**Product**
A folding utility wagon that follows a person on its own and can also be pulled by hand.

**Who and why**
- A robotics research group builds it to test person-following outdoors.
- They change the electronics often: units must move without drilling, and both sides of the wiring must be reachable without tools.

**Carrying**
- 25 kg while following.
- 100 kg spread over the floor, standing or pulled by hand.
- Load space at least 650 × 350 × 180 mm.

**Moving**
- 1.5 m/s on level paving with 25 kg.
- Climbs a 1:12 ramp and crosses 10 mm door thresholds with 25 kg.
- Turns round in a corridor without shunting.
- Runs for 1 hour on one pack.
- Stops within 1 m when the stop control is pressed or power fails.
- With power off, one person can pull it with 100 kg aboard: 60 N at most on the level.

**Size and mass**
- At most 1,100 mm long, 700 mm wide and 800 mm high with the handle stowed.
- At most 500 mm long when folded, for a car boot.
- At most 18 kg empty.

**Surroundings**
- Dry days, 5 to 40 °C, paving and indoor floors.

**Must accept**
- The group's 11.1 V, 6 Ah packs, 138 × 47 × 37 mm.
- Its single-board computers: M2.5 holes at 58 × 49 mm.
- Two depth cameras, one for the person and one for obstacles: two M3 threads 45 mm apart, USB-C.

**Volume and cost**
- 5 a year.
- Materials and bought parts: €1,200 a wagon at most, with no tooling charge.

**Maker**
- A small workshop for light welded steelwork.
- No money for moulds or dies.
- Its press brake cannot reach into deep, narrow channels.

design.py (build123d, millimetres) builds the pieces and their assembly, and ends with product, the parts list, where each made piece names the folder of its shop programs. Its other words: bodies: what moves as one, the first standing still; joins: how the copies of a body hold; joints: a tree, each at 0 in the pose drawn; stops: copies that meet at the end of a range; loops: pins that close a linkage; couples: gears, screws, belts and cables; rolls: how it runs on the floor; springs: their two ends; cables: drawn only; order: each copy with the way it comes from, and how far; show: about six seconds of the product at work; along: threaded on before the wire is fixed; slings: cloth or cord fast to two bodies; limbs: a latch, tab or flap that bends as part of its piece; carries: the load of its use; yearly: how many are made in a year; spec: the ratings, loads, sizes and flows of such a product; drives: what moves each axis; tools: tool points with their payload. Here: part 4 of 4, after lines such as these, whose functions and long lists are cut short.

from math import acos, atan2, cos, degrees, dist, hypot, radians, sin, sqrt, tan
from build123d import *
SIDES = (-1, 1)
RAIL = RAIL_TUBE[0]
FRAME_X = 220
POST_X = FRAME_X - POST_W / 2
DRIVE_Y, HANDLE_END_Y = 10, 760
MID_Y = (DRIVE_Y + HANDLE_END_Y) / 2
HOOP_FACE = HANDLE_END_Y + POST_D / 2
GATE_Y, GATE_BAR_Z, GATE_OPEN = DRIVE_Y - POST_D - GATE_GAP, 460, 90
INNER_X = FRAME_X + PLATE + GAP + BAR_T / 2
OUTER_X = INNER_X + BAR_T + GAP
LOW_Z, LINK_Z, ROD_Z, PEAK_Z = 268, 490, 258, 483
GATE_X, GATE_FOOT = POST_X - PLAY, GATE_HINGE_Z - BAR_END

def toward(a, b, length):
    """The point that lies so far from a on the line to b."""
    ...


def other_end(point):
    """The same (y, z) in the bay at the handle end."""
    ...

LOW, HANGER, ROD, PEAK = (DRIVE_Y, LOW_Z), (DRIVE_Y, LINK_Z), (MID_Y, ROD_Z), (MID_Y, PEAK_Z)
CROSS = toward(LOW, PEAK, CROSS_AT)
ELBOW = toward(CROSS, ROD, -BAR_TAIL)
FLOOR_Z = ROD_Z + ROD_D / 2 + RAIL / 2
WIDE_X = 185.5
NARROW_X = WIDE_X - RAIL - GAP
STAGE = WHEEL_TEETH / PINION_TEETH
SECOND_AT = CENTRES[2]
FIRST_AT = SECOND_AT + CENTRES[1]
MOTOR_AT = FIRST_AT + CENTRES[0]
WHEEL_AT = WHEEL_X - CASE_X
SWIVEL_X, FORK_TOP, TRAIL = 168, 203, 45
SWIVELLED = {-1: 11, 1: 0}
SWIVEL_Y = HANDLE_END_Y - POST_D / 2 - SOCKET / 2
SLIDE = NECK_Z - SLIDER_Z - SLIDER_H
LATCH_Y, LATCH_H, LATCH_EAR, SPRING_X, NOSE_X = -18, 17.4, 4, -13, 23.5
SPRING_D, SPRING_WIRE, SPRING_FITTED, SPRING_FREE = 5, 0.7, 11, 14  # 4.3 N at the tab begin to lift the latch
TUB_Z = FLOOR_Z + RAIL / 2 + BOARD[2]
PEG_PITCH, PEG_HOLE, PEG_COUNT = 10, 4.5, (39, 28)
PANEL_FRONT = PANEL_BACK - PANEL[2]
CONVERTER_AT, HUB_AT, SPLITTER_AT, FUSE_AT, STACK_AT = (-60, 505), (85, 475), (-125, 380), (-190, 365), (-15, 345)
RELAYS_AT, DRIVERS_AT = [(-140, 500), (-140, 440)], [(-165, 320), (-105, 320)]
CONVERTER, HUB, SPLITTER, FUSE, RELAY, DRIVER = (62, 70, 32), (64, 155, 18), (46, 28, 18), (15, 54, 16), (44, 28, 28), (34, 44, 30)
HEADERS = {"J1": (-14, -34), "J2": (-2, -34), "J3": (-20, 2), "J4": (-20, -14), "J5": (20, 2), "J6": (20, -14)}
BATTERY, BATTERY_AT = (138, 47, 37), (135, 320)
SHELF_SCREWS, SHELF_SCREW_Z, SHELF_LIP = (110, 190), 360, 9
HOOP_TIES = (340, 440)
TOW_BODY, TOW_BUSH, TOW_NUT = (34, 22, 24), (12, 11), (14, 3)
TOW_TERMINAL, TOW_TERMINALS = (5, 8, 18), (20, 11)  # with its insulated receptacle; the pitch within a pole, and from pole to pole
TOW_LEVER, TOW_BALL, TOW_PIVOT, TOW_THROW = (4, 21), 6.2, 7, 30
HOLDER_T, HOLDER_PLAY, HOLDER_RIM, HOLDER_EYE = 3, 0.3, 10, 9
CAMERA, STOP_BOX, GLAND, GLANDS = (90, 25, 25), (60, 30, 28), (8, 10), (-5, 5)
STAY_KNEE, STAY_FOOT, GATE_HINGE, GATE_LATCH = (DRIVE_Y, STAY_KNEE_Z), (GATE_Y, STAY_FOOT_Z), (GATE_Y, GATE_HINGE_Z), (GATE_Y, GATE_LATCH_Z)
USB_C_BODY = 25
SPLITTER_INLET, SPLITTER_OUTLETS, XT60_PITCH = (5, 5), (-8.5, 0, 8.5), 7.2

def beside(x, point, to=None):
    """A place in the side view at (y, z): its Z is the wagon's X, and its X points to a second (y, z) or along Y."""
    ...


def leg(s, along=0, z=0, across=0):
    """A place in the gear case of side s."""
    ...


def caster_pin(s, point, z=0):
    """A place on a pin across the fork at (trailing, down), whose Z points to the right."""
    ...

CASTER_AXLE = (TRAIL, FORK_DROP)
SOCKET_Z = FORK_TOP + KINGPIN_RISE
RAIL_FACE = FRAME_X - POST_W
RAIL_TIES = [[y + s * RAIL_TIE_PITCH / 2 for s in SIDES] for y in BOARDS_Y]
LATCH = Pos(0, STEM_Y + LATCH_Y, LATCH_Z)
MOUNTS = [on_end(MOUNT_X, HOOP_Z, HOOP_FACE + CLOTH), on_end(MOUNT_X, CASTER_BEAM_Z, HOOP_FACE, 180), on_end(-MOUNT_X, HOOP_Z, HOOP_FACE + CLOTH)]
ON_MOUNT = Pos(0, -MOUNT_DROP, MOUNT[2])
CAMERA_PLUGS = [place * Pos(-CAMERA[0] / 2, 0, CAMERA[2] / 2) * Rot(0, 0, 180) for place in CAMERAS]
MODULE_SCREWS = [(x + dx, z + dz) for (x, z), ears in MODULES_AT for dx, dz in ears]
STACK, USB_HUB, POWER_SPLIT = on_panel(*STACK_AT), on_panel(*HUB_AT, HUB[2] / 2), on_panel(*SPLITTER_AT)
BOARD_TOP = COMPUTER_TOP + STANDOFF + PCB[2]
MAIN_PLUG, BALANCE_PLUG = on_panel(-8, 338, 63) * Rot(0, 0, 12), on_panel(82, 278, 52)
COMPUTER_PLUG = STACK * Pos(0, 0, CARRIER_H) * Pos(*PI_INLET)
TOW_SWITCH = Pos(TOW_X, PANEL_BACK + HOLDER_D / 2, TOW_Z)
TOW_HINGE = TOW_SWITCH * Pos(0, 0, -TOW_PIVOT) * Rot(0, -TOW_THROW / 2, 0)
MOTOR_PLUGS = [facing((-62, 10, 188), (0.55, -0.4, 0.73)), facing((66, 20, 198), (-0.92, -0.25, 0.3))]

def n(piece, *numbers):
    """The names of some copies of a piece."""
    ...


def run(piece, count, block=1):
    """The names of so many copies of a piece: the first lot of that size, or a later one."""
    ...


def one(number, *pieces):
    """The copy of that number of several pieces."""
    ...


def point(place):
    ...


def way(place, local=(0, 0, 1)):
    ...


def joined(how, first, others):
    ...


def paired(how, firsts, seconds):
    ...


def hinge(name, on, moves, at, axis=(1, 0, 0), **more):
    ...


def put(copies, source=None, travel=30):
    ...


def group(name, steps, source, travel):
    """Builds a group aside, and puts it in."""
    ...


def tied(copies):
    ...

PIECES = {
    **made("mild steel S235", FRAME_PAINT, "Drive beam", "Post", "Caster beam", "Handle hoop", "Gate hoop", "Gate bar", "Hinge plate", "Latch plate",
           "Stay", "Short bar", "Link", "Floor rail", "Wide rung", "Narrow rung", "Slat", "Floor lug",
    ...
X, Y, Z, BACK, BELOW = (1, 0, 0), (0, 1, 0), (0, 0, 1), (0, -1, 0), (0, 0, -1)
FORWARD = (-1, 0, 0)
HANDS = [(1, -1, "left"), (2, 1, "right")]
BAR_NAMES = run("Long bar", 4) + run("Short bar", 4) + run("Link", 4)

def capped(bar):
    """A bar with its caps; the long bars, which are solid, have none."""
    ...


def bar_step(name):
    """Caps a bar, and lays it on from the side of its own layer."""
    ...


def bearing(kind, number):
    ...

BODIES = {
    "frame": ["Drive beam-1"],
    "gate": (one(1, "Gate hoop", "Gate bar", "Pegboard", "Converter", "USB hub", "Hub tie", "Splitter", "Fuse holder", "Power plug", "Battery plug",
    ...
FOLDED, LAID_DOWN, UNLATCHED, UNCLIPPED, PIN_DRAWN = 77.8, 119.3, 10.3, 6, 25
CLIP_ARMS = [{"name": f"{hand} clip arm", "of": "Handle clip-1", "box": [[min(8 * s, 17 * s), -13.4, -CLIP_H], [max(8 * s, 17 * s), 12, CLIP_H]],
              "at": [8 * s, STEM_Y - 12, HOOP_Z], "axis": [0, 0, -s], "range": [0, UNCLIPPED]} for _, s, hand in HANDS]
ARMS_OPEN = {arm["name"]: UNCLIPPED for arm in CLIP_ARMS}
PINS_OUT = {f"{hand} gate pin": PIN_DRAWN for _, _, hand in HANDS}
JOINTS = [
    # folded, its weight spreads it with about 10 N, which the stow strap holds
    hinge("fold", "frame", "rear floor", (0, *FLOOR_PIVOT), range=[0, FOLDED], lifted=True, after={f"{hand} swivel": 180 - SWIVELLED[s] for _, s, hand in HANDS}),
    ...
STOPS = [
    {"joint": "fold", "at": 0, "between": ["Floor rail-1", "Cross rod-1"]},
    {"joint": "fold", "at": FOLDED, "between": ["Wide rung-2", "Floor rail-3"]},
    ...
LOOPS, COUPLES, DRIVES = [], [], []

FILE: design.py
# Welds are TIG fillets, made in a jig before the powder coat; the fork's crown is a butt weld.
# Caps and plugs are bonded with epoxy; foam tape keeps the hub from turning under its tie. Machine screws that have no lock nut go in with threadlocker.
# Each tyre is stretched 4 % onto its rim, where it slips at about 30 N m, and its bead lies in the rim's well.
# Each gear case takes 25 g of synthetic NLGI 1 gear grease, which also fills the output gear's bore; its lap is shut with silicone sealant.
# The floor straps close with hook and loop round their slats; the closures are left out
JOINS = [
    *joined("weld", "Drive beam-1", run("Post", 2) + n("Floor lug", 1, 2)), *paired("weld", run("Post", 2), run("Latch plate", 2)),
    *joined("weld", "Caster beam-1", ["Handle hoop-1"] + n("Floor lug", 3, 4) + run("Caster socket", 2) + run("Handle ear", 2)),
    ["Gate hoop-1", "Gate bar-1", "weld"],
    *[[rung, other, "weld"] for k, kind in ((1, "Wide rung"), (2, "Narrow rung")) for rung in run(kind, 2) for other in run("Floor rail", 2, k) + run("Slat", 3, k)],
    *paired("glue", run("Tube plug", 6) + run("Gate cap", 2), 2 * run("Post", 2) + 2 * ["Handle hoop-1"] + 2 * ["Gate hoop-1"]),
    *[join for bar in BAR_NAMES for join in joined("glue", bar, capped(bar)[1:])],
    ["Stem-1", "Stem plug-1", "glue"], ["Latch-1", "Latch nose-1", "glue"], ["Pegboard-1", "USB hub-1", "glue"],
    *paired("stake", run("Rivet nut", 10) + run("Beam rivet nut", 2), run("Post", 2) + 6 * ["Handle hoop-1"] + run("Post", 2) + 2 * ["Caster beam-1"]),
    *joined("sew", "Tub floor-1", run("Tub side", 2) + one(1, "Fold tab", "Gate panel", "Handle panel") + run("Floor board", 2)),
    *joined("sew", "Floor board-1", run("Floor strap", 2)), *joined("sew", "Floor board-2", run("Floor strap", 2, 2)),
    *joined("sew", "Gate panel-1", run("Tub side", 2) + run("Flap tape", 2) + run("Post strap", 2) + ["Gate pocket-1"]),
    *joined("sew", "Pocket flap-1", one(1, "Gate pocket", "Pocket flap tape")), ["Handle panel-1", "Stow strap-1", "sew"],
    *joined("sew", "Handle panel-1", run("Tub side", 2) + run("Sleeve tape", 2) + run("Pocket", 2)), *paired("sew", run("Pocket", 2), run("Pocket tape", 2)),
    *joined("tie", "Pegboard-1", run("Top tie", 3) + run("Bar tie", 2) + one(1, "Hub tie", "Battery tie")),
    *joined("tie", "Gate hoop-1", run("Top tie", 3)), *joined("tie", "Gate bar-1", run("Bar tie", 2)),
    *[join for k in range(1, 5) for join in joined("tie", f"Floor rail-{k}", run("Rail tie", 2, k))], *joined("tie", "Handle hoop-1", run("Hoop tie", 4)),
    ["Hub tie-1", "USB hub-1", "tie"], ["Battery tie-1", "Battery-1", "tie"],
    *joined("press", "USB hub-1", run("USB plug", 4) + ["Power plug-1"]), *joined("press", "Computer-1", n("USB plug", 5, 6) + ["Computer plug-1"]),
    *paired("press", run("Depth camera", 2), run("Camera plug", 2)),
    *joined("press", "Splitter-1", ["Battery plug-1"] + run("Branch plug", 3)), *joined("press", "Board carrier-1", run("Insert", 4)),
]
SLINGS = [["Gate panel-1", "frame", "rear floor"], ["Tub floor-1", "front floor", "handle end"]]
CASTER_STEPS, LINKAGE_STEPS, LEG_STEPS, GATE_STEPS = [], [], [], []

for k, s, hand in HANDS:
    out, back_in, rear, front = (s, 0, 0), (-s, 0, 0), 2 * k - 1, 2 * k
    rivets, washers = run("Bar rivet", 5, k), run("Bar washer", 5, k)
    long_rear, long_front, short_rear, short_front, link_rear, link_front = [
        f"{hand} {end} {kind}" for kind in ("long bar", "short bar", "link") for end in ("rear", "front")]
    shaft_inner, shaft_outer = run("Shaft bearing inner", 4, k), run("Shaft bearing outer", 4, k)
    BODIES.update({
        long_rear: capped(f"Long bar-{rear}") + [rivets[0], washers[0], rivets[2], washers[2], f"Hood-{k}"],
        long_front: capped(f"Long bar-{front}") + [rivets[3], washers[3]],
        short_rear: capped(f"Short bar-{rear}") + [rivets[1], washers[1]],
        short_front: capped(f"Short bar-{front}") + [rivets[4], washers[4]] + (k == 1) * (["Cross rod-1"] + run("Rod screw", 2) + run("Rod end washer", 2) + run("Rod washer", 4)),
        link_rear: capped(f"Link-{rear}"),
        link_front: capped(f"Link-{front}"),
        f"{hand} stay": [f"Stay-{k}"],
        f"{hand} gate pin": [f"Gate pin-{k}"],
        f"{hand} wheel": one(k, "Drive hub", "Tyre", "Output gear") + run("Drive dog", 3, k) + run("Wheel bearing outer", 2, k),
        f"{hand} second shaft": one(k, "Second shaft", "Second wheel") + shaft_inner[1::2],
        f"{hand} first shaft": one(k, "First shaft", "First wheel") + shaft_inner[::2],
        f"{hand} rotor": one(k, "Motor rotor", "Motor pinion", "Pinion screw"),
        f"{hand} fork": (one(k, "Fork left", "Fork right", "Kingpin", "Kingpin sleeve", "Kingpin washer", "Kingpin screw", "Caster sleeve", "Caster screw", "Caster nut")
                         + [copy for piece in ("Swivel bearing inner", "Caster bearing inner", "Caster washer") for copy in run(piece, 2, k)]),
        f"{hand} caster wheel": [f"Caster hub-{k}", f"Tyre-{k + 2}"] + run("Caster bearing outer", 2, k),
    })
    across, between = way(caster_pin(s, CASTER_AXLE), BELOW), s * (INNER_X + OUTER_X) / 2
    JOINTS += [
        hinge(f"{hand} wheel", "frame", f"{hand} wheel", point(leg(s, 0, WHEEL_AT)), FORWARD),
        *[hinge(f"{hand} {name}", "frame", f"{hand} {name}", point(leg(s, along, z)), FORWARD)
          for name, along, z in (("second shaft", SECOND_AT, 20), ("first shaft", FIRST_AT, 20), ("rotor", MOTOR_AT, 0))],
        hinge(f"{hand} swivel", "handle end", f"{hand} fork", (s * SWIVEL_X, SWIVEL_Y, SOCKET_Z), Z),
        hinge(f"{hand} caster", f"{hand} fork", f"{hand} caster wheel", point(caster_pin(s, CASTER_AXLE)), across),
        hinge(f"{hand} stay", "gate", f"{hand} stay", (s * FRAME_X, *STAY_FOOT)),
        {"name": f"{hand} gate pin", "type": "slide", "on": "gate", "moves": f"{hand} gate pin", "at": [s * GATE_X, *GATE_LATCH], "axis": list(out),
         "range": [0, PIN_DRAWN], "loose": True},
        hinge(long_rear, "frame", long_rear, (s * FRAME_X, *LOW)),
        hinge(link_rear, "frame", link_rear, (s * FRAME_X, *HANGER)),
        hinge(short_rear, long_rear, short_rear, (between, *CROSS)),
        hinge(long_front, "handle end", long_front, (between, *other_end(LOW))),
        hinge(link_front, "handle end", link_front, (between, *other_end(HANGER))),
        hinge(short_front, long_front, short_front, (between, *other_end(CROSS))),
    ]
    rod = "left front short bar"
    LOOPS += [{"between": [a, b], "at": [between, *at], "axis": list(X)}
              for a, b, at in ((link_rear, short_rear, ELBOW), (link_front, short_front, other_end(ELBOW)), (long_rear, long_front, PEAK),
                               (rod, short_rear, ROD), (rod, short_front, ROD)) if a != b]
    LOOPS.append({"between": [f"{hand} stay", "frame"], "type": "slot", "at": [s * FRAME_X, *STAY_KNEE], "axis": list(X), "along": list(Z)})
    COUPLES += [{"follows": f"{hand} {fast}", "drive": f"{hand} {slow}", "ratio": -STAGE, "between": one(k, small, large)}
                for fast, slow, small, large in (("second shaft", "wheel", "Second shaft", "Output gear"),
                                                 ("first shaft", "second shaft", "First shaft", "Second wheel"),
                                                 ("rotor", "first shaft", "Motor pinion", "First wheel"))]
    # The motor gives 0.0086 N m an amp and has 0.2 ohm: 0.055 N m at the rated 7 A and 0.15 at the driver's 18 A limit, through 64 : 1 at 86 %.
    # At 11.1 V the wheel makes 1.8 m/s on level paving, and 1.6 m/s (162 rpm) at the rated torque.
    # Whenever its relay drops, by the stop button, a blown fuse or a flat pack, the rest contact shorts the motor. The tyres' grip then stops
    # 42 kg from full speed in about 0.6 m, and on a 1 : 12 ramp it creeps at 0.07 m/s; it has no holding brake. With the tow switch open it rolls free.
    DRIVES.append({"joint": f"{hand} wheel", "by": one(k, "Motor", "Motor rotor"), "rated": 3, "peak": 8, "speed": 970, "brake": False})
    SLINGS += [[cloth, "frame", "handle end"] for cloth in one(k, "Tub side", "Bottom tape") + [f"Rim tape-{rear}", f"Corner tape-{front}"]]
    SLINGS += [[f"Corner tape-{rear}", "frame", "rear floor"], [f"Rim tape-{front}", "frame", "handle end"], [f"Hood-{k}", long_front, "rear floor"]]
    JOINS += [
        one(k, "Saddle", "Strut") + ["weld"], one(k, "Fork left", "Fork right") + ["weld"], *joined("weld", f"Kingpin-{k}", one(k, "Fork left", "Fork right")),
        one(k, "First shaft", "First wheel") + ["press"], one(k, "Second shaft", "Second wheel") + ["press"],
        *joined("press", f"Output gear-{k}", run("Drive dog", 3, k)), *joined("press", f"Swivel block-{k}", run("Swivel bearing outer", 2, k)),
        *joined("press", f"Drive hub-{k}", [f"Tyre-{k}"] + run("Wheel bearing outer", 2, k)),
        *joined("press", f"Caster hub-{k}", [f"Tyre-{k + 2}"] + run("Caster bearing outer", 2, k)),
        *joined("press", f"Gear housing-{k}", shaft_outer[:2] + run("Case dowel", 2, k)), *joined("press", f"Gear cover-{k}", shaft_outer[2:] + [f"Shaft seal-{k}"]),
        *joined("sew", f"Tub side-{k}", run("Rim tape", 2, k) + one(k, "Bottom tape", "Hood") + run("Corner tape", 2, k)),
        *joined("rests", f"Hood-{k}", n("Long bar", rear, front)),
    ]
    to_right = [-v for v in across]
    # the wheel goes into the fork with its washers on a slave pin, which the bolt pushes out
    CASTER_STEPS += [
        *group(f"{hand} caster", [
            put(f"Fork left-{k}"), put(f"Fork right-{k}", to_right), put(f"Kingpin-{k}", Z, 10),
            *group(f"{hand} caster wheel",
                   [put(f"Caster hub-{k}"), put(f"Tyre-{k + 2}", across, 50), put(bearing("Caster", rear), across, 10),
                    put(f"Caster sleeve-{k}", to_right, 55), put(bearing("Caster", front), to_right, 10),
                    put(f"Caster washer-{rear}", across, 10), put(f"Caster washer-{front}", to_right, 10)], BELOW, 120),
            put(f"Caster screw-{k}", across, 85), put(f"Caster nut-{k}", to_right, 20),
            *group(f"{hand} swivel", [put(f"Swivel block-{k}"), put(bearing("Swivel", rear), BELOW, 12), put(f"Kingpin sleeve-{k}", Z, 35),
                                      put(bearing("Swivel", front), Z, 12)], Z, 45),
            put(f"Kingpin washer-{k}", Z, 15), put(f"Kingpin screw-{k}", Z, 20),
        ], BELOW, 60),
        put(f"Socket screw-{k}", back_in, 12),
    ]
    GATE_STEPS += [
        put(f"Rivet nut-{k}", out, 20), put(f"Hinge plate-{k}", out), put(f"Hinge screw-{k}", out, 15), put(one(k, "Gate rivet", "Gate pin"), out),
        put(f"Stay-{k}", out), put(one(k, "Stay knee rivet", "Stay foot rivet"), out),
    ]
    # each side is riveted lying flat on a jig, one joint after the other, and hung on whole; slave pins hold its washers until the rivets go in
    LINKAGE_STEPS += [
        put(run("Pivot spacer", 2, k), out),
        *group(f"{hand} side", [
            *bar_step(f"Long bar-{rear}"), put([washers[0], washers[2]], out), *bar_step(f"Short bar-{rear}"), put(rivets[0], out),
            put(washers[1], back_in), *bar_step(f"Link-{rear}"), put(rivets[1], out),
            *bar_step(f"Long bar-{front}"), put(rivets[2], out),
            put([washers[3], f"Rod washer-{rear}"], back_in), *bar_step(f"Short bar-{front}"), put(rivets[3], out),
            put(washers[4], out), *bar_step(f"Link-{front}"), put(rivets[4], out),
            put(run("Post washer", 2, k) + run("Hoop washer", 2, k), back_in, 10),
        ], out, 40),
        put(run("Post rivet", 2, k) + run("Hoop rivet", 2, k), out, 50), put(f"Rod washer-{front}", out), put(f"Rod end washer-{k}", out), put(f"Rod screw-{k}", out, 20),
    ]
    LEG_STEPS += [
        put(run("Beam bush", 2, k), Y, 25),
        *group(f"{hand} leg", [
            put(f"Strut-{k}"), put(f"Saddle-{k}", Z), put(f"Axle-{k}", out, 12), put(f"Axle washer-{k}", back_in), put(f"Axle screw-{k}", back_in, 20),
            *group(f"{hand} housing", [
                put(f"Gear housing-{k}"), put(run("Case nut", 5, k), back_in, 10),
                *group(f"{hand} motor", [put(one(k, "Motor", "Motor rotor")), put(f"Motor pinion-{k}", out, 15), put(f"Pinion screw-{k}", way(leg(s), X), 6)],
                       back_in, 20), put(run("Motor screw", 2, k), out, 45),
                put(bearing("Shaft", 4 * k - 3), out, 40), put(bearing("Shaft", 4 * k - 2), out, 40), put(run("Case dowel", 2, k), out, 10),
            ], out, 130),
            put(run("Strut screw", 2, k), back_in, 22),
            *group(f"{hand} first gear", [put(f"First shaft-{k}"), put(f"First wheel-{k}", back_in, 15)], out, 35),
            *group(f"{hand} second gear", [put(f"Second shaft-{k}"), put(f"Second wheel-{k}", back_in, 22)], out, 40),
            *group(f"{hand} output", [put(f"Output gear-{k}"), put(run("Drive dog", 3, k), out, 15)], out, 125),
            *group(f"{hand} cover", [put(f"Gear cover-{k}"), put(f"Shaft seal-{k}", back_in, 10),
                                     put(bearing("Shaft", 4 * k - 1), back_in, 10), put(bearing("Shaft", 4 * k), back_in, 10)], out, 100),
            put(run("Case screw", 5, k), out, 45),
            *group(f"{hand} drive wheel",
                   [put(f"Drive hub-{k}"), put(f"Tyre-{k}", out, 50), put(bearing("Wheel", rear), back_in, 15),
                    put(f"Drive sleeve-{k}", out, 45), put(bearing("Wheel", front), out, 12)], out, 70),
            put(f"Wheel washer-{k}", out, 20), put(f"Wheel nut-{k}", out, 20),
        ], BELOW, 40),
        put(run("Beam screw", 2, k), BACK, 40), put(run("Beam nut", 2, k), Y, 15),
    ]


def ladder(k, rung):
    return [put(f"{rung}-1"), put(run("Slat", 3, k), Z), put(f"{rung}-2", Z), put(run("Floor rail", 2, k), Z)]


def both_sides(piece, first, travel=40):
    return [put(f"{piece}-{first + k}", (s, 0, 0), travel) for k, s in enumerate(SIDES)]


def over_lever(copies, up, bush):
    """A way in from above (1) or below (-1): first along the tow switch's slanted lever, then along so much of its bush."""
    return {"put": copies, "path": [[0, 0, up * (bush + 1)], way(TOW_HINGE, (0, 0, up * TOW_LEVER[1]))]}


ORDER = [
    put("Drive beam-1"), put(run("Post", 2), BACK), put(n("Floor lug", 1, 2), Z), *both_sides("Latch plate", 1),
    put(n("Tube plug", 1, 2), Z, 15), put(n("Tube plug", 3, 4), BELOW, 15), put(n("Rivet nut", 9, 10), Y, 15),
    *group("rear ladder", ladder(1, "Wide rung"), Z, 30), put(n("Floor washer", 1, 2), Z), *both_sides("Lug rivet", 1),
    *group("front ladder", ladder(2, "Narrow rung"), Z, 30), put(n("Floor washer", 5, 6), Z), *both_sides("Floor rivet", 1),
    *group("handle end frame", [
        put("Caster beam-1"), put("Handle hoop-1", Y), put(run("Caster socket", 2), BACK), put(n("Floor lug", 3, 4), Z), put(run("Handle ear", 2), Y),
        put(n("Tube plug", 5, 6), BELOW, 15), put(n("Rivet nut", *range(3, 9)) + run("Beam rivet nut", 2), Y, 15), *CASTER_STEPS,
    ], Y, 60),
    put(n("Floor washer", 3, 4), Z), *both_sides("Lug rivet", 3),
    *group("gate", [put("Gate hoop-1"), put("Gate bar-1", BACK), put(run("Gate cap", 2), BELOW, 20)], BACK, 30), *GATE_STEPS,
    put("Cross rod-1", BELOW), *LINKAGE_STEPS, *LEG_STEPS, tied(run("Rail tie", 8) + run("Hoop tie", 4)),
    *group("tub", [
        put("Tub floor-1"), put("Fold tab-1", Z), put(run("Floor board", 2), BELOW), *both_sides("Tub side", 1),
        put("Gate panel-1", BACK), put("Handle panel-1", Y), put(n("Rim tape", 1, 3), Z),
        put("Rim tape-2", FORWARD), put("Rim tape-4", X), *both_sides("Bottom tape", 1), put(n("Corner tape", 1, 2), FORWARD), put(n("Corner tape", 3, 4), X),
        put("Flap tape-1", BACK), put("Flap tape-2", Z, 90), put(run("Sleeve tape", 2), Z, 50), *both_sides("Hood", 1),
        put(["Gate pocket-1"] + run("Post strap", 2), BACK), put("Pocket flap-1", BACK), put("Pocket flap tape-1", BACK),
        put(run("Pocket", 2), Y), put(run("Pocket tape", 2), Y), put("Stow strap-1", Y),
    ], Z, 320),
    put(run("Strap washer", 2), Y, 10), put(run("Strap screw", 2), Y, 15), put(run("Floor strap", 4), BELOW, 20),
    put("Handle clip-1", Y), put(run("Clip screw", 2), Y, 20),
    *[step for k, units in enumerate((["Depth camera-1"], ["Depth camera-2"], one(1, "Stop box", "Stop button")), 1) for step in (
        *group(f"mounted unit {k}", [put(units), put(f"Sensor mount-{k}", BACK), put(run("Unit screw", 2, k), BACK, 15)], Y, 20),
        put(run("Mount screw", 2, k), Y, 20))],
    put(run("Camera plug", 2), X, 10),
    *group("pull handle", [
        put("Stem-1"), put("Handle head-1", Z, 55), put("Block rivet-1", Y, 35),
        *group("rods", [put("Slider-1"), put(run("Handle rod", 2), Z), put(n("Block rivet", 2, 3), Y, 35)], BELOW, 410),
        put("Grip back-1", Y), put("Grip front-1", BACK), put(run("Grip nut", 6), Y, 10), put(run("Grip screw", 6), BACK),
        put("Latch spring-1", BACK, 15), *group("latch", [put("Latch-1"), put("Latch nose-1", Y, 10)], BACK, 25),
        put("Latch rivet-1", BELOW, 30), put("Stem plug-1", BELOW, 10),
    ], Y, 60),
    put("Handle rivet-1", X, 40),
    *group("panel", [
        put("Pegboard-1"), put(one(1, "Converter", "USB hub", "Splitter", "Fuse holder") + run("Relay", 2) + run("Motor driver", 2), BACK),
        put(run("Module screw", len(MODULE_SCREWS)), BACK, 45), put(run("Module nut", len(MODULE_SCREWS)), Y, 12), tied(["Hub tie-1"]),
        *group("carrier", [put("Board carrier-1"), put(run("Insert", 4), BACK, 10)], BACK, 20),
        put(run("Carrier screw", 2), BACK, 20),
        *group("tow switch", [put("Switch holder-1"), over_lever(one(1, "Tow switch", "Tow lever"), 1, TOW_BUSH[1]),
                              over_lever(["Switch nut-1"], -1, TOW_BUSH[1] - HOLDER_T)], Y, 15),
        put(run("Carrier nut", 2), Y, 12),
        put("Computer-1", BACK), put(run("Standoff", 4), BACK), put("Controller board-1", BACK), put(run("Board screw", 4), BACK, 10),
        *group("shelf", [put("Battery bracket-1"), put("Battery pad-1", Z, 45), put(run("Pad screw", 2), BACK, 10)], BACK, 20),
        put(run("Bracket screw", 2), BACK, 15), put(run("Bracket nut", 2), Y, 12),
        put(run("USB plug", 3) + ["Computer plug-1"], X, 12), put(["USB plug-4", "Power plug-1"], FORWARD, 12), put(n("USB plug", 5, 6), Z, 12),
        put(run("Branch plug", 3), FORWARD, 8), put(one(1, "Battery plug", "Ferrite"), BACK, 10),
    ], BACK, 30),
    tied(run("Top tie", 3) + run("Bar tie", 2)), put(run("Motor plug", 2), BELOW),
    {"put": ["Battery-1"], "path": [[0, 0, SHELF_LIP], [BATTERY[0] + 10, 0, 0]]}, tied(["Battery tie-1"]), put(one(1, "Main plug", "Balance plug"), BACK),
]


def lead(d, finish, *route, bend=10):
    """A cable through corners, each rounded as widely as its legs allow, to so many diameters at most; a body's name takes the corners after it."""
    body, bodies, corners = "frame", [], []
    for item in route:
        if isinstance(item, str):
            body = item
        else:
            bodies.append(body)
            corners.append(Vector(item))
    legs = [b - a for a, b in zip(corners, corners[1:])]
    turns = [0] + [tan(radians(a.get_angle(b)) / 2) for a, b in zip(legs, legs[1:])] + [0]
    room = [span.length / max(a + b, 1e-6) for span, a, b in zip(legs, turns, turns[1:])]
    back = [0] + [turn * min(bend * d, a, b) for turn, a, b in zip(turns[1:], room, room[1:])] + [0]
    points = []
    for k, span in enumerate(legs):
        heading = span.normalized()
        for body, at in ((bodies[k], corners[k] + heading * back[k]), (bodies[k + 1], corners[k + 1] - heading * back[k + 1])):
            if not points or dist(at, points[-1][1]) > 0.5:
                points.append([body, [round(v, 2) for v in at], [round(v, 3) for v in heading]])
    return {"d": d, "finish": finish + " rubber", "through": points}


def panel(*corners):
    """Corners on the gate, as (x, z, height above the pegboard's front)."""
    return ["gate"] + [(x, PANEL_FRONT - height, z) for x, z, height in corners]


def header(name, rise=14):
    """The first two corners of a lead that is plugged into the controller board."""
    return ["gate"] + [point(STACK * Pos(*HEADERS[name], BOARD_TOP + height)) for height in (1, rise)]


def through(place, *corners):
    return [point(place * Pos(*corner)) for corner in corners]


def lashing(body, start, end, at, inside, outside):
    """Two turns of cord round a bar and the stop lead on the left side."""
    ring = [(-13, -inside), (13, -inside), (13, -outside), (-13, -outside)]
    return lead(2.5, "#c2a489", body, *through(beside(0, start, end), *[(at + 0.75 * k, *ring[k % 4]) for k in range(10)]), bend=3.1)


def to_handle_end(s, z, layer=0):
    """The way from the drive end's post through the ties on both floor rails, with a slack bight at their hinge, to the handle end's beam."""
    clear, tied_z = s * (RAIL_FACE - 3), FLOOR_Z + layer
    (rear, front), (wide, narrow) = RAIL_TIES, [s * (x + RAIL / 2 + 2) for x in (WIDE_X, NARROW_X)]
    return ["frame", (clear, DRIVE_Y - 12, z), (clear, 55, z), "rear floor", (wide, rear[0] - 20, tied_z), (wide, rear[1] + 20, tied_z), (clear, MID_Y - 35, tied_z),
            "front floor", (clear, MID_Y + 50, tied_z), (narrow, front[0] - 15, tied_z), (narrow, front[1] + 20, tied_z), "handle end", (s * 192, 705, z)]


def up_hoop(s, z):
    """The way from the handle end's beam up through the ties on the hoop."""
    return [(s * 192, HOOP_FACE + 16, z), (s * POST_X, HOOP_FACE + 2, HOOP_TIES[0] - 30), (s * POST_X, HOOP_FACE + 2, HOOP_TIES[1] + 40)]


def stop_gland(k):
    return through(MOUNTS[2] * ON_MOUNT, *[(STOP_BOX[0] / 2 + GLAND[1] + out, GLANDS[k], STOP_BOX[2] / 2) for out in (40, 0)])


def branch(k, pole, out=0):
    """Where a pole's wire leaves a branch plug, or so far beyond it; plus is -1."""
    return (SPLITTER_AT[0] - SPLITTER[0] / 2 - 20 - out, SPLITTER_AT[1] + SPLITTER_OUTLETS[k], (SPLITTER[2] + pole * XT60_PITCH) / 2)


def relay_pin(k, pin, *down):
    """From a relay's make (-1), common (0) or rest (1) contact through a peg hole, and down the back of the pegboard."""
    x, z = RELAYS_AT[k][0] - RELAY[0] / 2 - 11, RELAYS_AT[k][1]
    hole, behind = z + pin * PEG_PITCH, -26 if k == 0 else -13
    return [(x, z + 8 * pin, 9), (-190, hole, 9), (-190, hole, behind), *[(x, z, behind) for x, z in down]]


def tow_in(pole):
    """Over the tow switch, and down to the right terminal of the left motor's pole (-1) or the right motor's (1)."""
    x, y, top = TOW_TERMINALS[0] / 2, pole * TOW_TERMINALS[1] / 2, TOW_BODY[2] + TOW_TERMINAL[2]
    return through(TOW_SWITCH, (x, y, top + 42), (x, y, top))


def tow_out(pole):
    """Up from that pole's left terminal, and away to the left between the holder's nuts."""
    x, y, top = -TOW_TERMINALS[0] / 2, pole * TOW_TERMINALS[1] / 2, TOW_BODY[2] + TOW_TERMINAL[2]
    return through(TOW_SWITCH, (x, y, top), (x, y, top + 12), (x - 18, y, top + 12), (x - 18, y, top - 12))


RED, DARK, BLUE, YELLOW, GREY, TEAL, WHITE = "#d8502a", "#1e1e20", "#3b78c4", "#e2cf3c", "#a9a4ac", "#3f7f88", "#e4e0dc"
POLES = [(RED, 3), (DARK, -3)]
# Rails
#   11.1 V, 40 A peak: pack, XT90 disconnect, splitter; 4 mm2. Each of the splitter's three XT60 plugs carries both poles of one branch
#   11.1 V, 7 A rated and 18 A peak, twice: a 15 A fuse, a driver, a changeover relay, one pole of the tow switch and a motor; 1.5 mm2 throughout
#   11.1 V, 3.5 A: 7.5 A fuse to the converter, the controller board and the stop circuit; 0.75 mm2
#   5 V, 6 A: converter to the hub, which feeds the computer (3 A) and both cameras (0.7 A each)
#   5 V, 0.2 A: made on the controller board for its Pico and both encoders
# Motors and their braking
#   blue: driver output A to the relay's make contact, and the relay's common through one pole of the tow switch to the motor
#   yellow: driver output B to the motor, and to the relay's rest contact; a dropped relay takes the motor off its driver and shorts it
#   the open tow switch parts each motor from both its short and its driver, so the wagon can't drive while its brake is off
#   the lower relay serves the left motor, and the upper one the right
# Signals
#   drivers: J3 and J4, five poles (PWM, direction, current, a fused ground and a blank); encoders: J5 and J6, four poles, a screened lead in each motor's sheath and plug
#   stop: 7.5 A fuse, white lead, stop button, black lead, both relay coils, J2; the button or the controller drops the relays
#   cameras: USB to the hub; hub and controller: USB to the computer
# Only bare wires pass through peg holes, and are crimped afterwards; leads with moulded plugs go round the pegboard's edges.
# The leads to J1 to J6, the coils' link and the USB leads have several cores each; their XH housings and the Pico's plug are left out
CABLES = [
    # pack to disconnect, and on to the splitter; the pack's balance lead
    *[lead(4, colour, *panel((66, 326 + dz, 24), (46, 326 + dz, 24), (50, 348 + dz, 63)), *through(MAIN_PLUG, (27, dz), (0.5, dz))) for colour, dz in POLES],
    *[lead(4, colour, "gate", *through(MAIN_PLUG, (-0.5, dz), (-27, dz)), *panel((-58, 328 + dz, 63), (-120, 385 + 1.3 * dz, 62), (-120, 385 + 1.3 * dz, 38)))
      for colour, dz in POLES],
    lead(2.5, RED, *panel((66, 312, 30), (56, 312, 30), (58, 310, 52)), *through(BALANCE_PLUG, (0, 18), (0, -3))),
    # the three branches: plus through its fuse, and minus beside it
    *[lead(2.5, RED, *panel(branch(k, -1), branch(k, -1, 14))) for k in range(3)],
    lead(2.5, RED, *panel((-190, 350, 16), (-190, 350, 38), (-152, 306, 38), (-152, 306, 20))),
    lead(2.5, DARK, *panel(branch(0, 1), branch(0, 1, 9), (-177, 342, 12.6))),
    lead(2.5, RED, *panel((-190, 362, 16), (-190, 362, 26), (-150, 357, 24), (-92, 357, 15), (-92, 342, 15))),
    lead(2.5, DARK, *panel(branch(1, 1), branch(1, 1, 9), (-177, 378, 32), (-150, 353, 28), (-112, 354, 22), (-112, 342, 22))),
    lead(2, RED, *panel((-190, 380, 16), (-190, 380, 24), (-184, 420, 14), (-165, 418, 5), (-62, 418, 6), (-52, 450, 8), (-52, 470, 8))),
    lead(2, DARK, *panel(branch(2, 1), branch(2, 1, 8), (-176, 421, 9), (-68, 421, 8), (-58, 450, 8), (-58, 470, 8))),
    # converter out, and the controller's supply
    *[lead(2, colour, *panel((-29, 512 + dz, 9), (-14 - dz, 512 + dz, 9), (-10 - dz, 535 + dz, 9), (21, 535 + dz, 9)))
      for colour, dz in ((YELLOW, 2.8), (DARK, -2.8))],
    lead(2.5, RED, *header("J1"), *panel((-54, 312, 46), (-54, 370, 22), (-50, 430, 16), (-44, 455, 14), (-44, 470, 14))),
    # stop circuit; behind the pegboard the black lead hangs in a loop, which the gate draws out as it is lowered
    lead(2, WHITE, *panel((-193, 383, 16), (-193, 383, 24), (-202.5, 384, 22), (-202.5, 384, -9), (-195, 350, -16), (-198, 290, -12)),
         *to_handle_end(-1, 256), *up_hoop(-1, 256), *stop_gland(0)),
    lead(4, DARK, *panel((-124, 486, 4), (-124, 464, 4), (-178, 476, 3), (-178, 584, 4), (-204, 574, -12), (-196, 548, -40)),
         "frame", (-162, 4, 500), (-162, 4, 330), (-190, 10, 330), (-190, 10, 518), (-240, 4, 518), (-240, 22, 496), "left rear link", (-240, *toward(HANGER, ELBOW, 60)),
         (-252, *toward(HANGER, ELBOW, 100)), "left rear short bar", (-252, *toward(ELBOW, ROD, 10)), (-252, *toward(ROD, ELBOW, 50)),
         (-250, MID_Y, ROD_Z + 18), "left front short bar", (-241, *toward(ROD, other_end(ELBOW), 45)),
         "left front link", (-256, *toward(other_end(HANGER), other_end(ELBOW), 25)), "handle end", (-256, 790, 502), *stop_gland(1)),
    lead(2, DARK, *panel((-135, 486, 16), (-135, 454, 16))),
    lead(2, DARK, *header("J2", 20), *panel((-74, 318, 56), (-76, 400, 20), (-95, 432, 18), (-118, 432, 18))),
    # tan cord, which holds the black lead to the bars
    lashing("left rear link", HANGER, ELBOW, 22, 221.5, 244), lashing("left front short bar", ROD, other_end(ELBOW), 42, 221.5, 246),
    lashing("left front link", other_end(HANGER), other_end(ELBOW), 24, 233.4, 260),
    # driver signals
    lead(2.5, GREY, *header("J3"), *panel((-90, 330, 44), (-136, 324, 36), (-136, 324, 15), (-148, 324, 15))),
    lead(2.5, GREY, *header("J4", 12), *panel((-66, 328, 42), (-68, 324, 15), (-88, 324, 15))),
    # left motor: make contact, common to the tow switch and on from it, rest contact, and output B
    lead(2.5, BLUE, *panel(*relay_pin(1, -1, (-180, 410), (-180, 360), (-144, 330), (-140, 270)), (-140, 270, 14), (-142, 298, 26), (-174, 305, 30), (-174, 305, 20))),
    lead(2.5, BLUE, *panel(*relay_pin(1, 0), (-160, 425, -23), (-110, 395, -13)), *tow_in(-1)),
    lead(2.5, BLUE, "gate", *tow_out(-1), *panel((-128, 338, -13), (-124, 272, -13), (-112, 270, 4), (-98, 270, 6))),
    lead(2.5, YELLOW, *panel(*relay_pin(1, 1, (-172, 430), (-166, 380), (-136, 330), (-134, 270)), (-134, 270, 14), (-136, 296, 28), (-164, 303, 33), (-164, 303, 20))),
    lead(2.5, YELLOW, *panel((-164, 309, 20), (-164, 309, 33), (-134, 302, 30), (-116, 266, 14), (-98, 270, 6))),
    # right motor, likewise
    lead(2.5, BLUE, *panel(*relay_pin(0, -1, (-130, 470), (-88, 400), (-88, 300)), (-88, 270, -10), (-88, 270, 20), (-90, 302, 30), (-112, 304, 30), (-112, 304, 20))),
    lead(2.5, BLUE, *panel(*relay_pin(0, 0, (-150, 484)), (-112, 470, -33), (-60, 410, -26)), *tow_in(1)),
    lead(2.5, BLUE, "gate", *tow_out(1), *panel((-76, 340, -26), (-76, 300, -26), (-76, 270, -10), (-76, 272, 14), (-66, 297, 16))),
    lead(2.5, YELLOW, *panel(*relay_pin(0, 1, (-122, 478), (-82, 400), (-82, 300)), (-82, 270, -10), (-82, 270, 24), (-84, 304, 33), (-102, 303, 33), (-102, 303, 20))),
    lead(2.5, YELLOW, *panel((-102, 309, 20), (-102, 309, 30), (-84, 308, 28), (-66, 297, 16))),
    # encoder leads, which meet the motor wires in a sheath
    lead(2.5, DARK, *header("J5"),
         *panel((48, 312, 40), (52, 272, 25), (14, 250, 24), (-30, 250, 24), (-70, 284, 22), (-114, 280, 16), (-116, 274, 3), (-98, 270, 6))),
    lead(2.5, DARK, *header("J6", 12), *panel((32, 310, 40), (30, 270, 30), (-6, 256, 27), (-40, 268, 27), (-56, 312, 24), (-78, 314, 8), (-66, 297, 16))),

    lead(5, DARK, *panel((-98, 270, 6)), "frame", (-66, -24, 264), (-46, -7, 238), *through(MOTOR_PLUGS[0], (0, 0, 36), (0, 0, 0.5))),
    lead(5, DARK, *through(MOTOR_PLUGS[0], (0, 0, -0.5), (0, 0, -24), (0, 0, -44)), (-104, 50, 187), (-124, 52, 187)),
    lead(5, DARK, *panel((-66, 297, 16)), "frame", (-29, -32, 268), (-2, -6, 236), (8, -6, 210), *through(MOTOR_PLUGS[1], (0, 0, 40), (0, 0, 0.5))),
    lead(5, DARK, *through(MOTOR_PLUGS[1], (0, 0, -0.5), (0, 0, -34)), (104, 52, 187), (124, 52, 187)),
    # USB: hub to computer and computer to controller, each with its spare length coiled
    lead(4, DARK, *panel((21, 519, 9), (-6, 519, 9), (-10, 440, 6), (14, 394, 6), (46, 394, 6), (48, 488, 4), (6, 492, 10), (-2, 440, 12),
                         (18, 398, 12), (44, 402, 12), (42, 482, 10), (-16, 478, 20), (-16, 421.5, 20.6))),
    lead(3, GREY, *panel((-34, 421.5, 20.6), (-34, 452, 27), (30, 452, 26), (30, 396, 26), (78, 378, 6), (136, 371, 6), (138, 393, 6),
                         (78, 380, 11), (34, 356, 18), (20, 410, 36), (-15, 412, 36), (-15, 386, 36)), bend=5),
    # the computer's supply, from the hub's top port, round the converter and down the front of the pegboard
    lead(3.5, TEAL, *panel((149, 537, 9), (194, 534, 6), (194, 562, 7), (100, 560, 7), (-58, 570, 7), (-56, 547, 3), (-26, 547, 2), (-26, 520, 2), (-26, 505, 9),
                           (-26, 480, 2), (-26, 398, 2), (52, 386, 2)), *through(COMPUTER_PLUG, (USB_C_BODY + 12, 0), (USB_C_BODY, 0)), bend=3.5),
    # cameras
    *[lead(4, DARK, *panel((149, port, 9), (reach, port - 2, 7), (reach, port - 40, 0), (202.5, low, 2), (202.5, low - 16, -12), (x, 385, -16), (x, 290, -16)),
           (x, GATE_Y, z), *to_handle_end(1, z, layer), *rest, *through(plug, (USB_C_BODY + 18, 0), (USB_C_BODY, 0)))
      for port, reach, low, x, z, layer, rest, plug in ((519, 219, 420, 177, 259.5, 2, up_hoop(1, 259.5), CAMERA_PLUGS[0]),
                                                        (498, 208, 440, 171, 255, -2, [(192, HOOP_FACE, 255)], CAMERA_PLUGS[1]))],
]

product = {
    "name": "Person-following utility wagon",
    "yearly": 5,  # a working prototype, built in ones
    "pieces": PIECES,
    "bodies": BODIES,
    "joins": JOINS,
    "joints": JOINTS,
    "loops": LOOPS,
    "stops": STOPS,
    "couples": COUPLES,
    "drives": DRIVES,
    "tools": [{"on": "Floor board-1", "at": [0, MID_Y, TUB_Z], "payload_kg": 25}],
    "rolls": {"along": list(Y), "wheels": [[f"{hand} {joint}", f"Tyre-{k + extra}"] for joint, extra in (("wheel", 0), ("caster", 2)) for k, _, hand in HANDS]},
    "slings": SLINGS,
    "limbs": CLIP_ARMS,
    "springs": [{"copy": "Latch spring-1", "from": ["latch", point(LATCH * Pos(SPRING_X, -1))], "to": ["handle", point(LATCH * Pos(SPRING_X, SPRING_FITTED - 1))]}],
    "cables": CABLES,
    "order": ORDER,
    "show": [
        {"move": {"roll": 700, "left swivel": -SWIVELLED[-1]}, "seconds": 1.5},
        {"move": {"roll": 1000, "left swivel": 25, "right swivel": 30}, "seconds": 0.8},
        {"move": {"roll": 1300, "left swivel": -45, "right swivel": -30}, "seconds": 0.8},
        {"move": {"roll": 1100, "left swivel": -180 - SWIVELLED[-1], "right swivel": -180}, "seconds": 1},
        {"move": {"latch": UNLATCHED, "tow switch": TOW_THROW, **ARMS_OPEN, **PINS_OUT}, "seconds": 0.2},
        {"move": {"handle slide": SLIDE, "handle tilt": 50, "gate": GATE_OPEN}, "seconds": 0.7},
        {"move": {"latch": 0}, "seconds": 0.15},
        {"move": {"latch": UNLATCHED}, "seconds": 0.15},
        {"move": {"handle slide": 0, "handle tilt": 0, "gate": 0}, "seconds": 0.7},
        {"move": {"latch": 0, "tow switch": 0, **dict.fromkeys([*ARMS_OPEN, *PINS_OUT], 0)}, "seconds": 0.2},
    ],
    "carries": [{"on": run("Floor board", 2), "newtons": 1000}],  # what the frame bears; the drives are rated for the 25 kg payload
    "spec": {
        "grams": 17000,
        "size": [900, None, 700],
        "volts": 11.1, "watts": 60, "run_hours": 1,  # the mean draw at walking pace, from a pack of 67 Wh
        "loads": [{"joint": f"{hand} wheel", "newton_metres": 8} for _, _, hand in HANDS],
    },
}
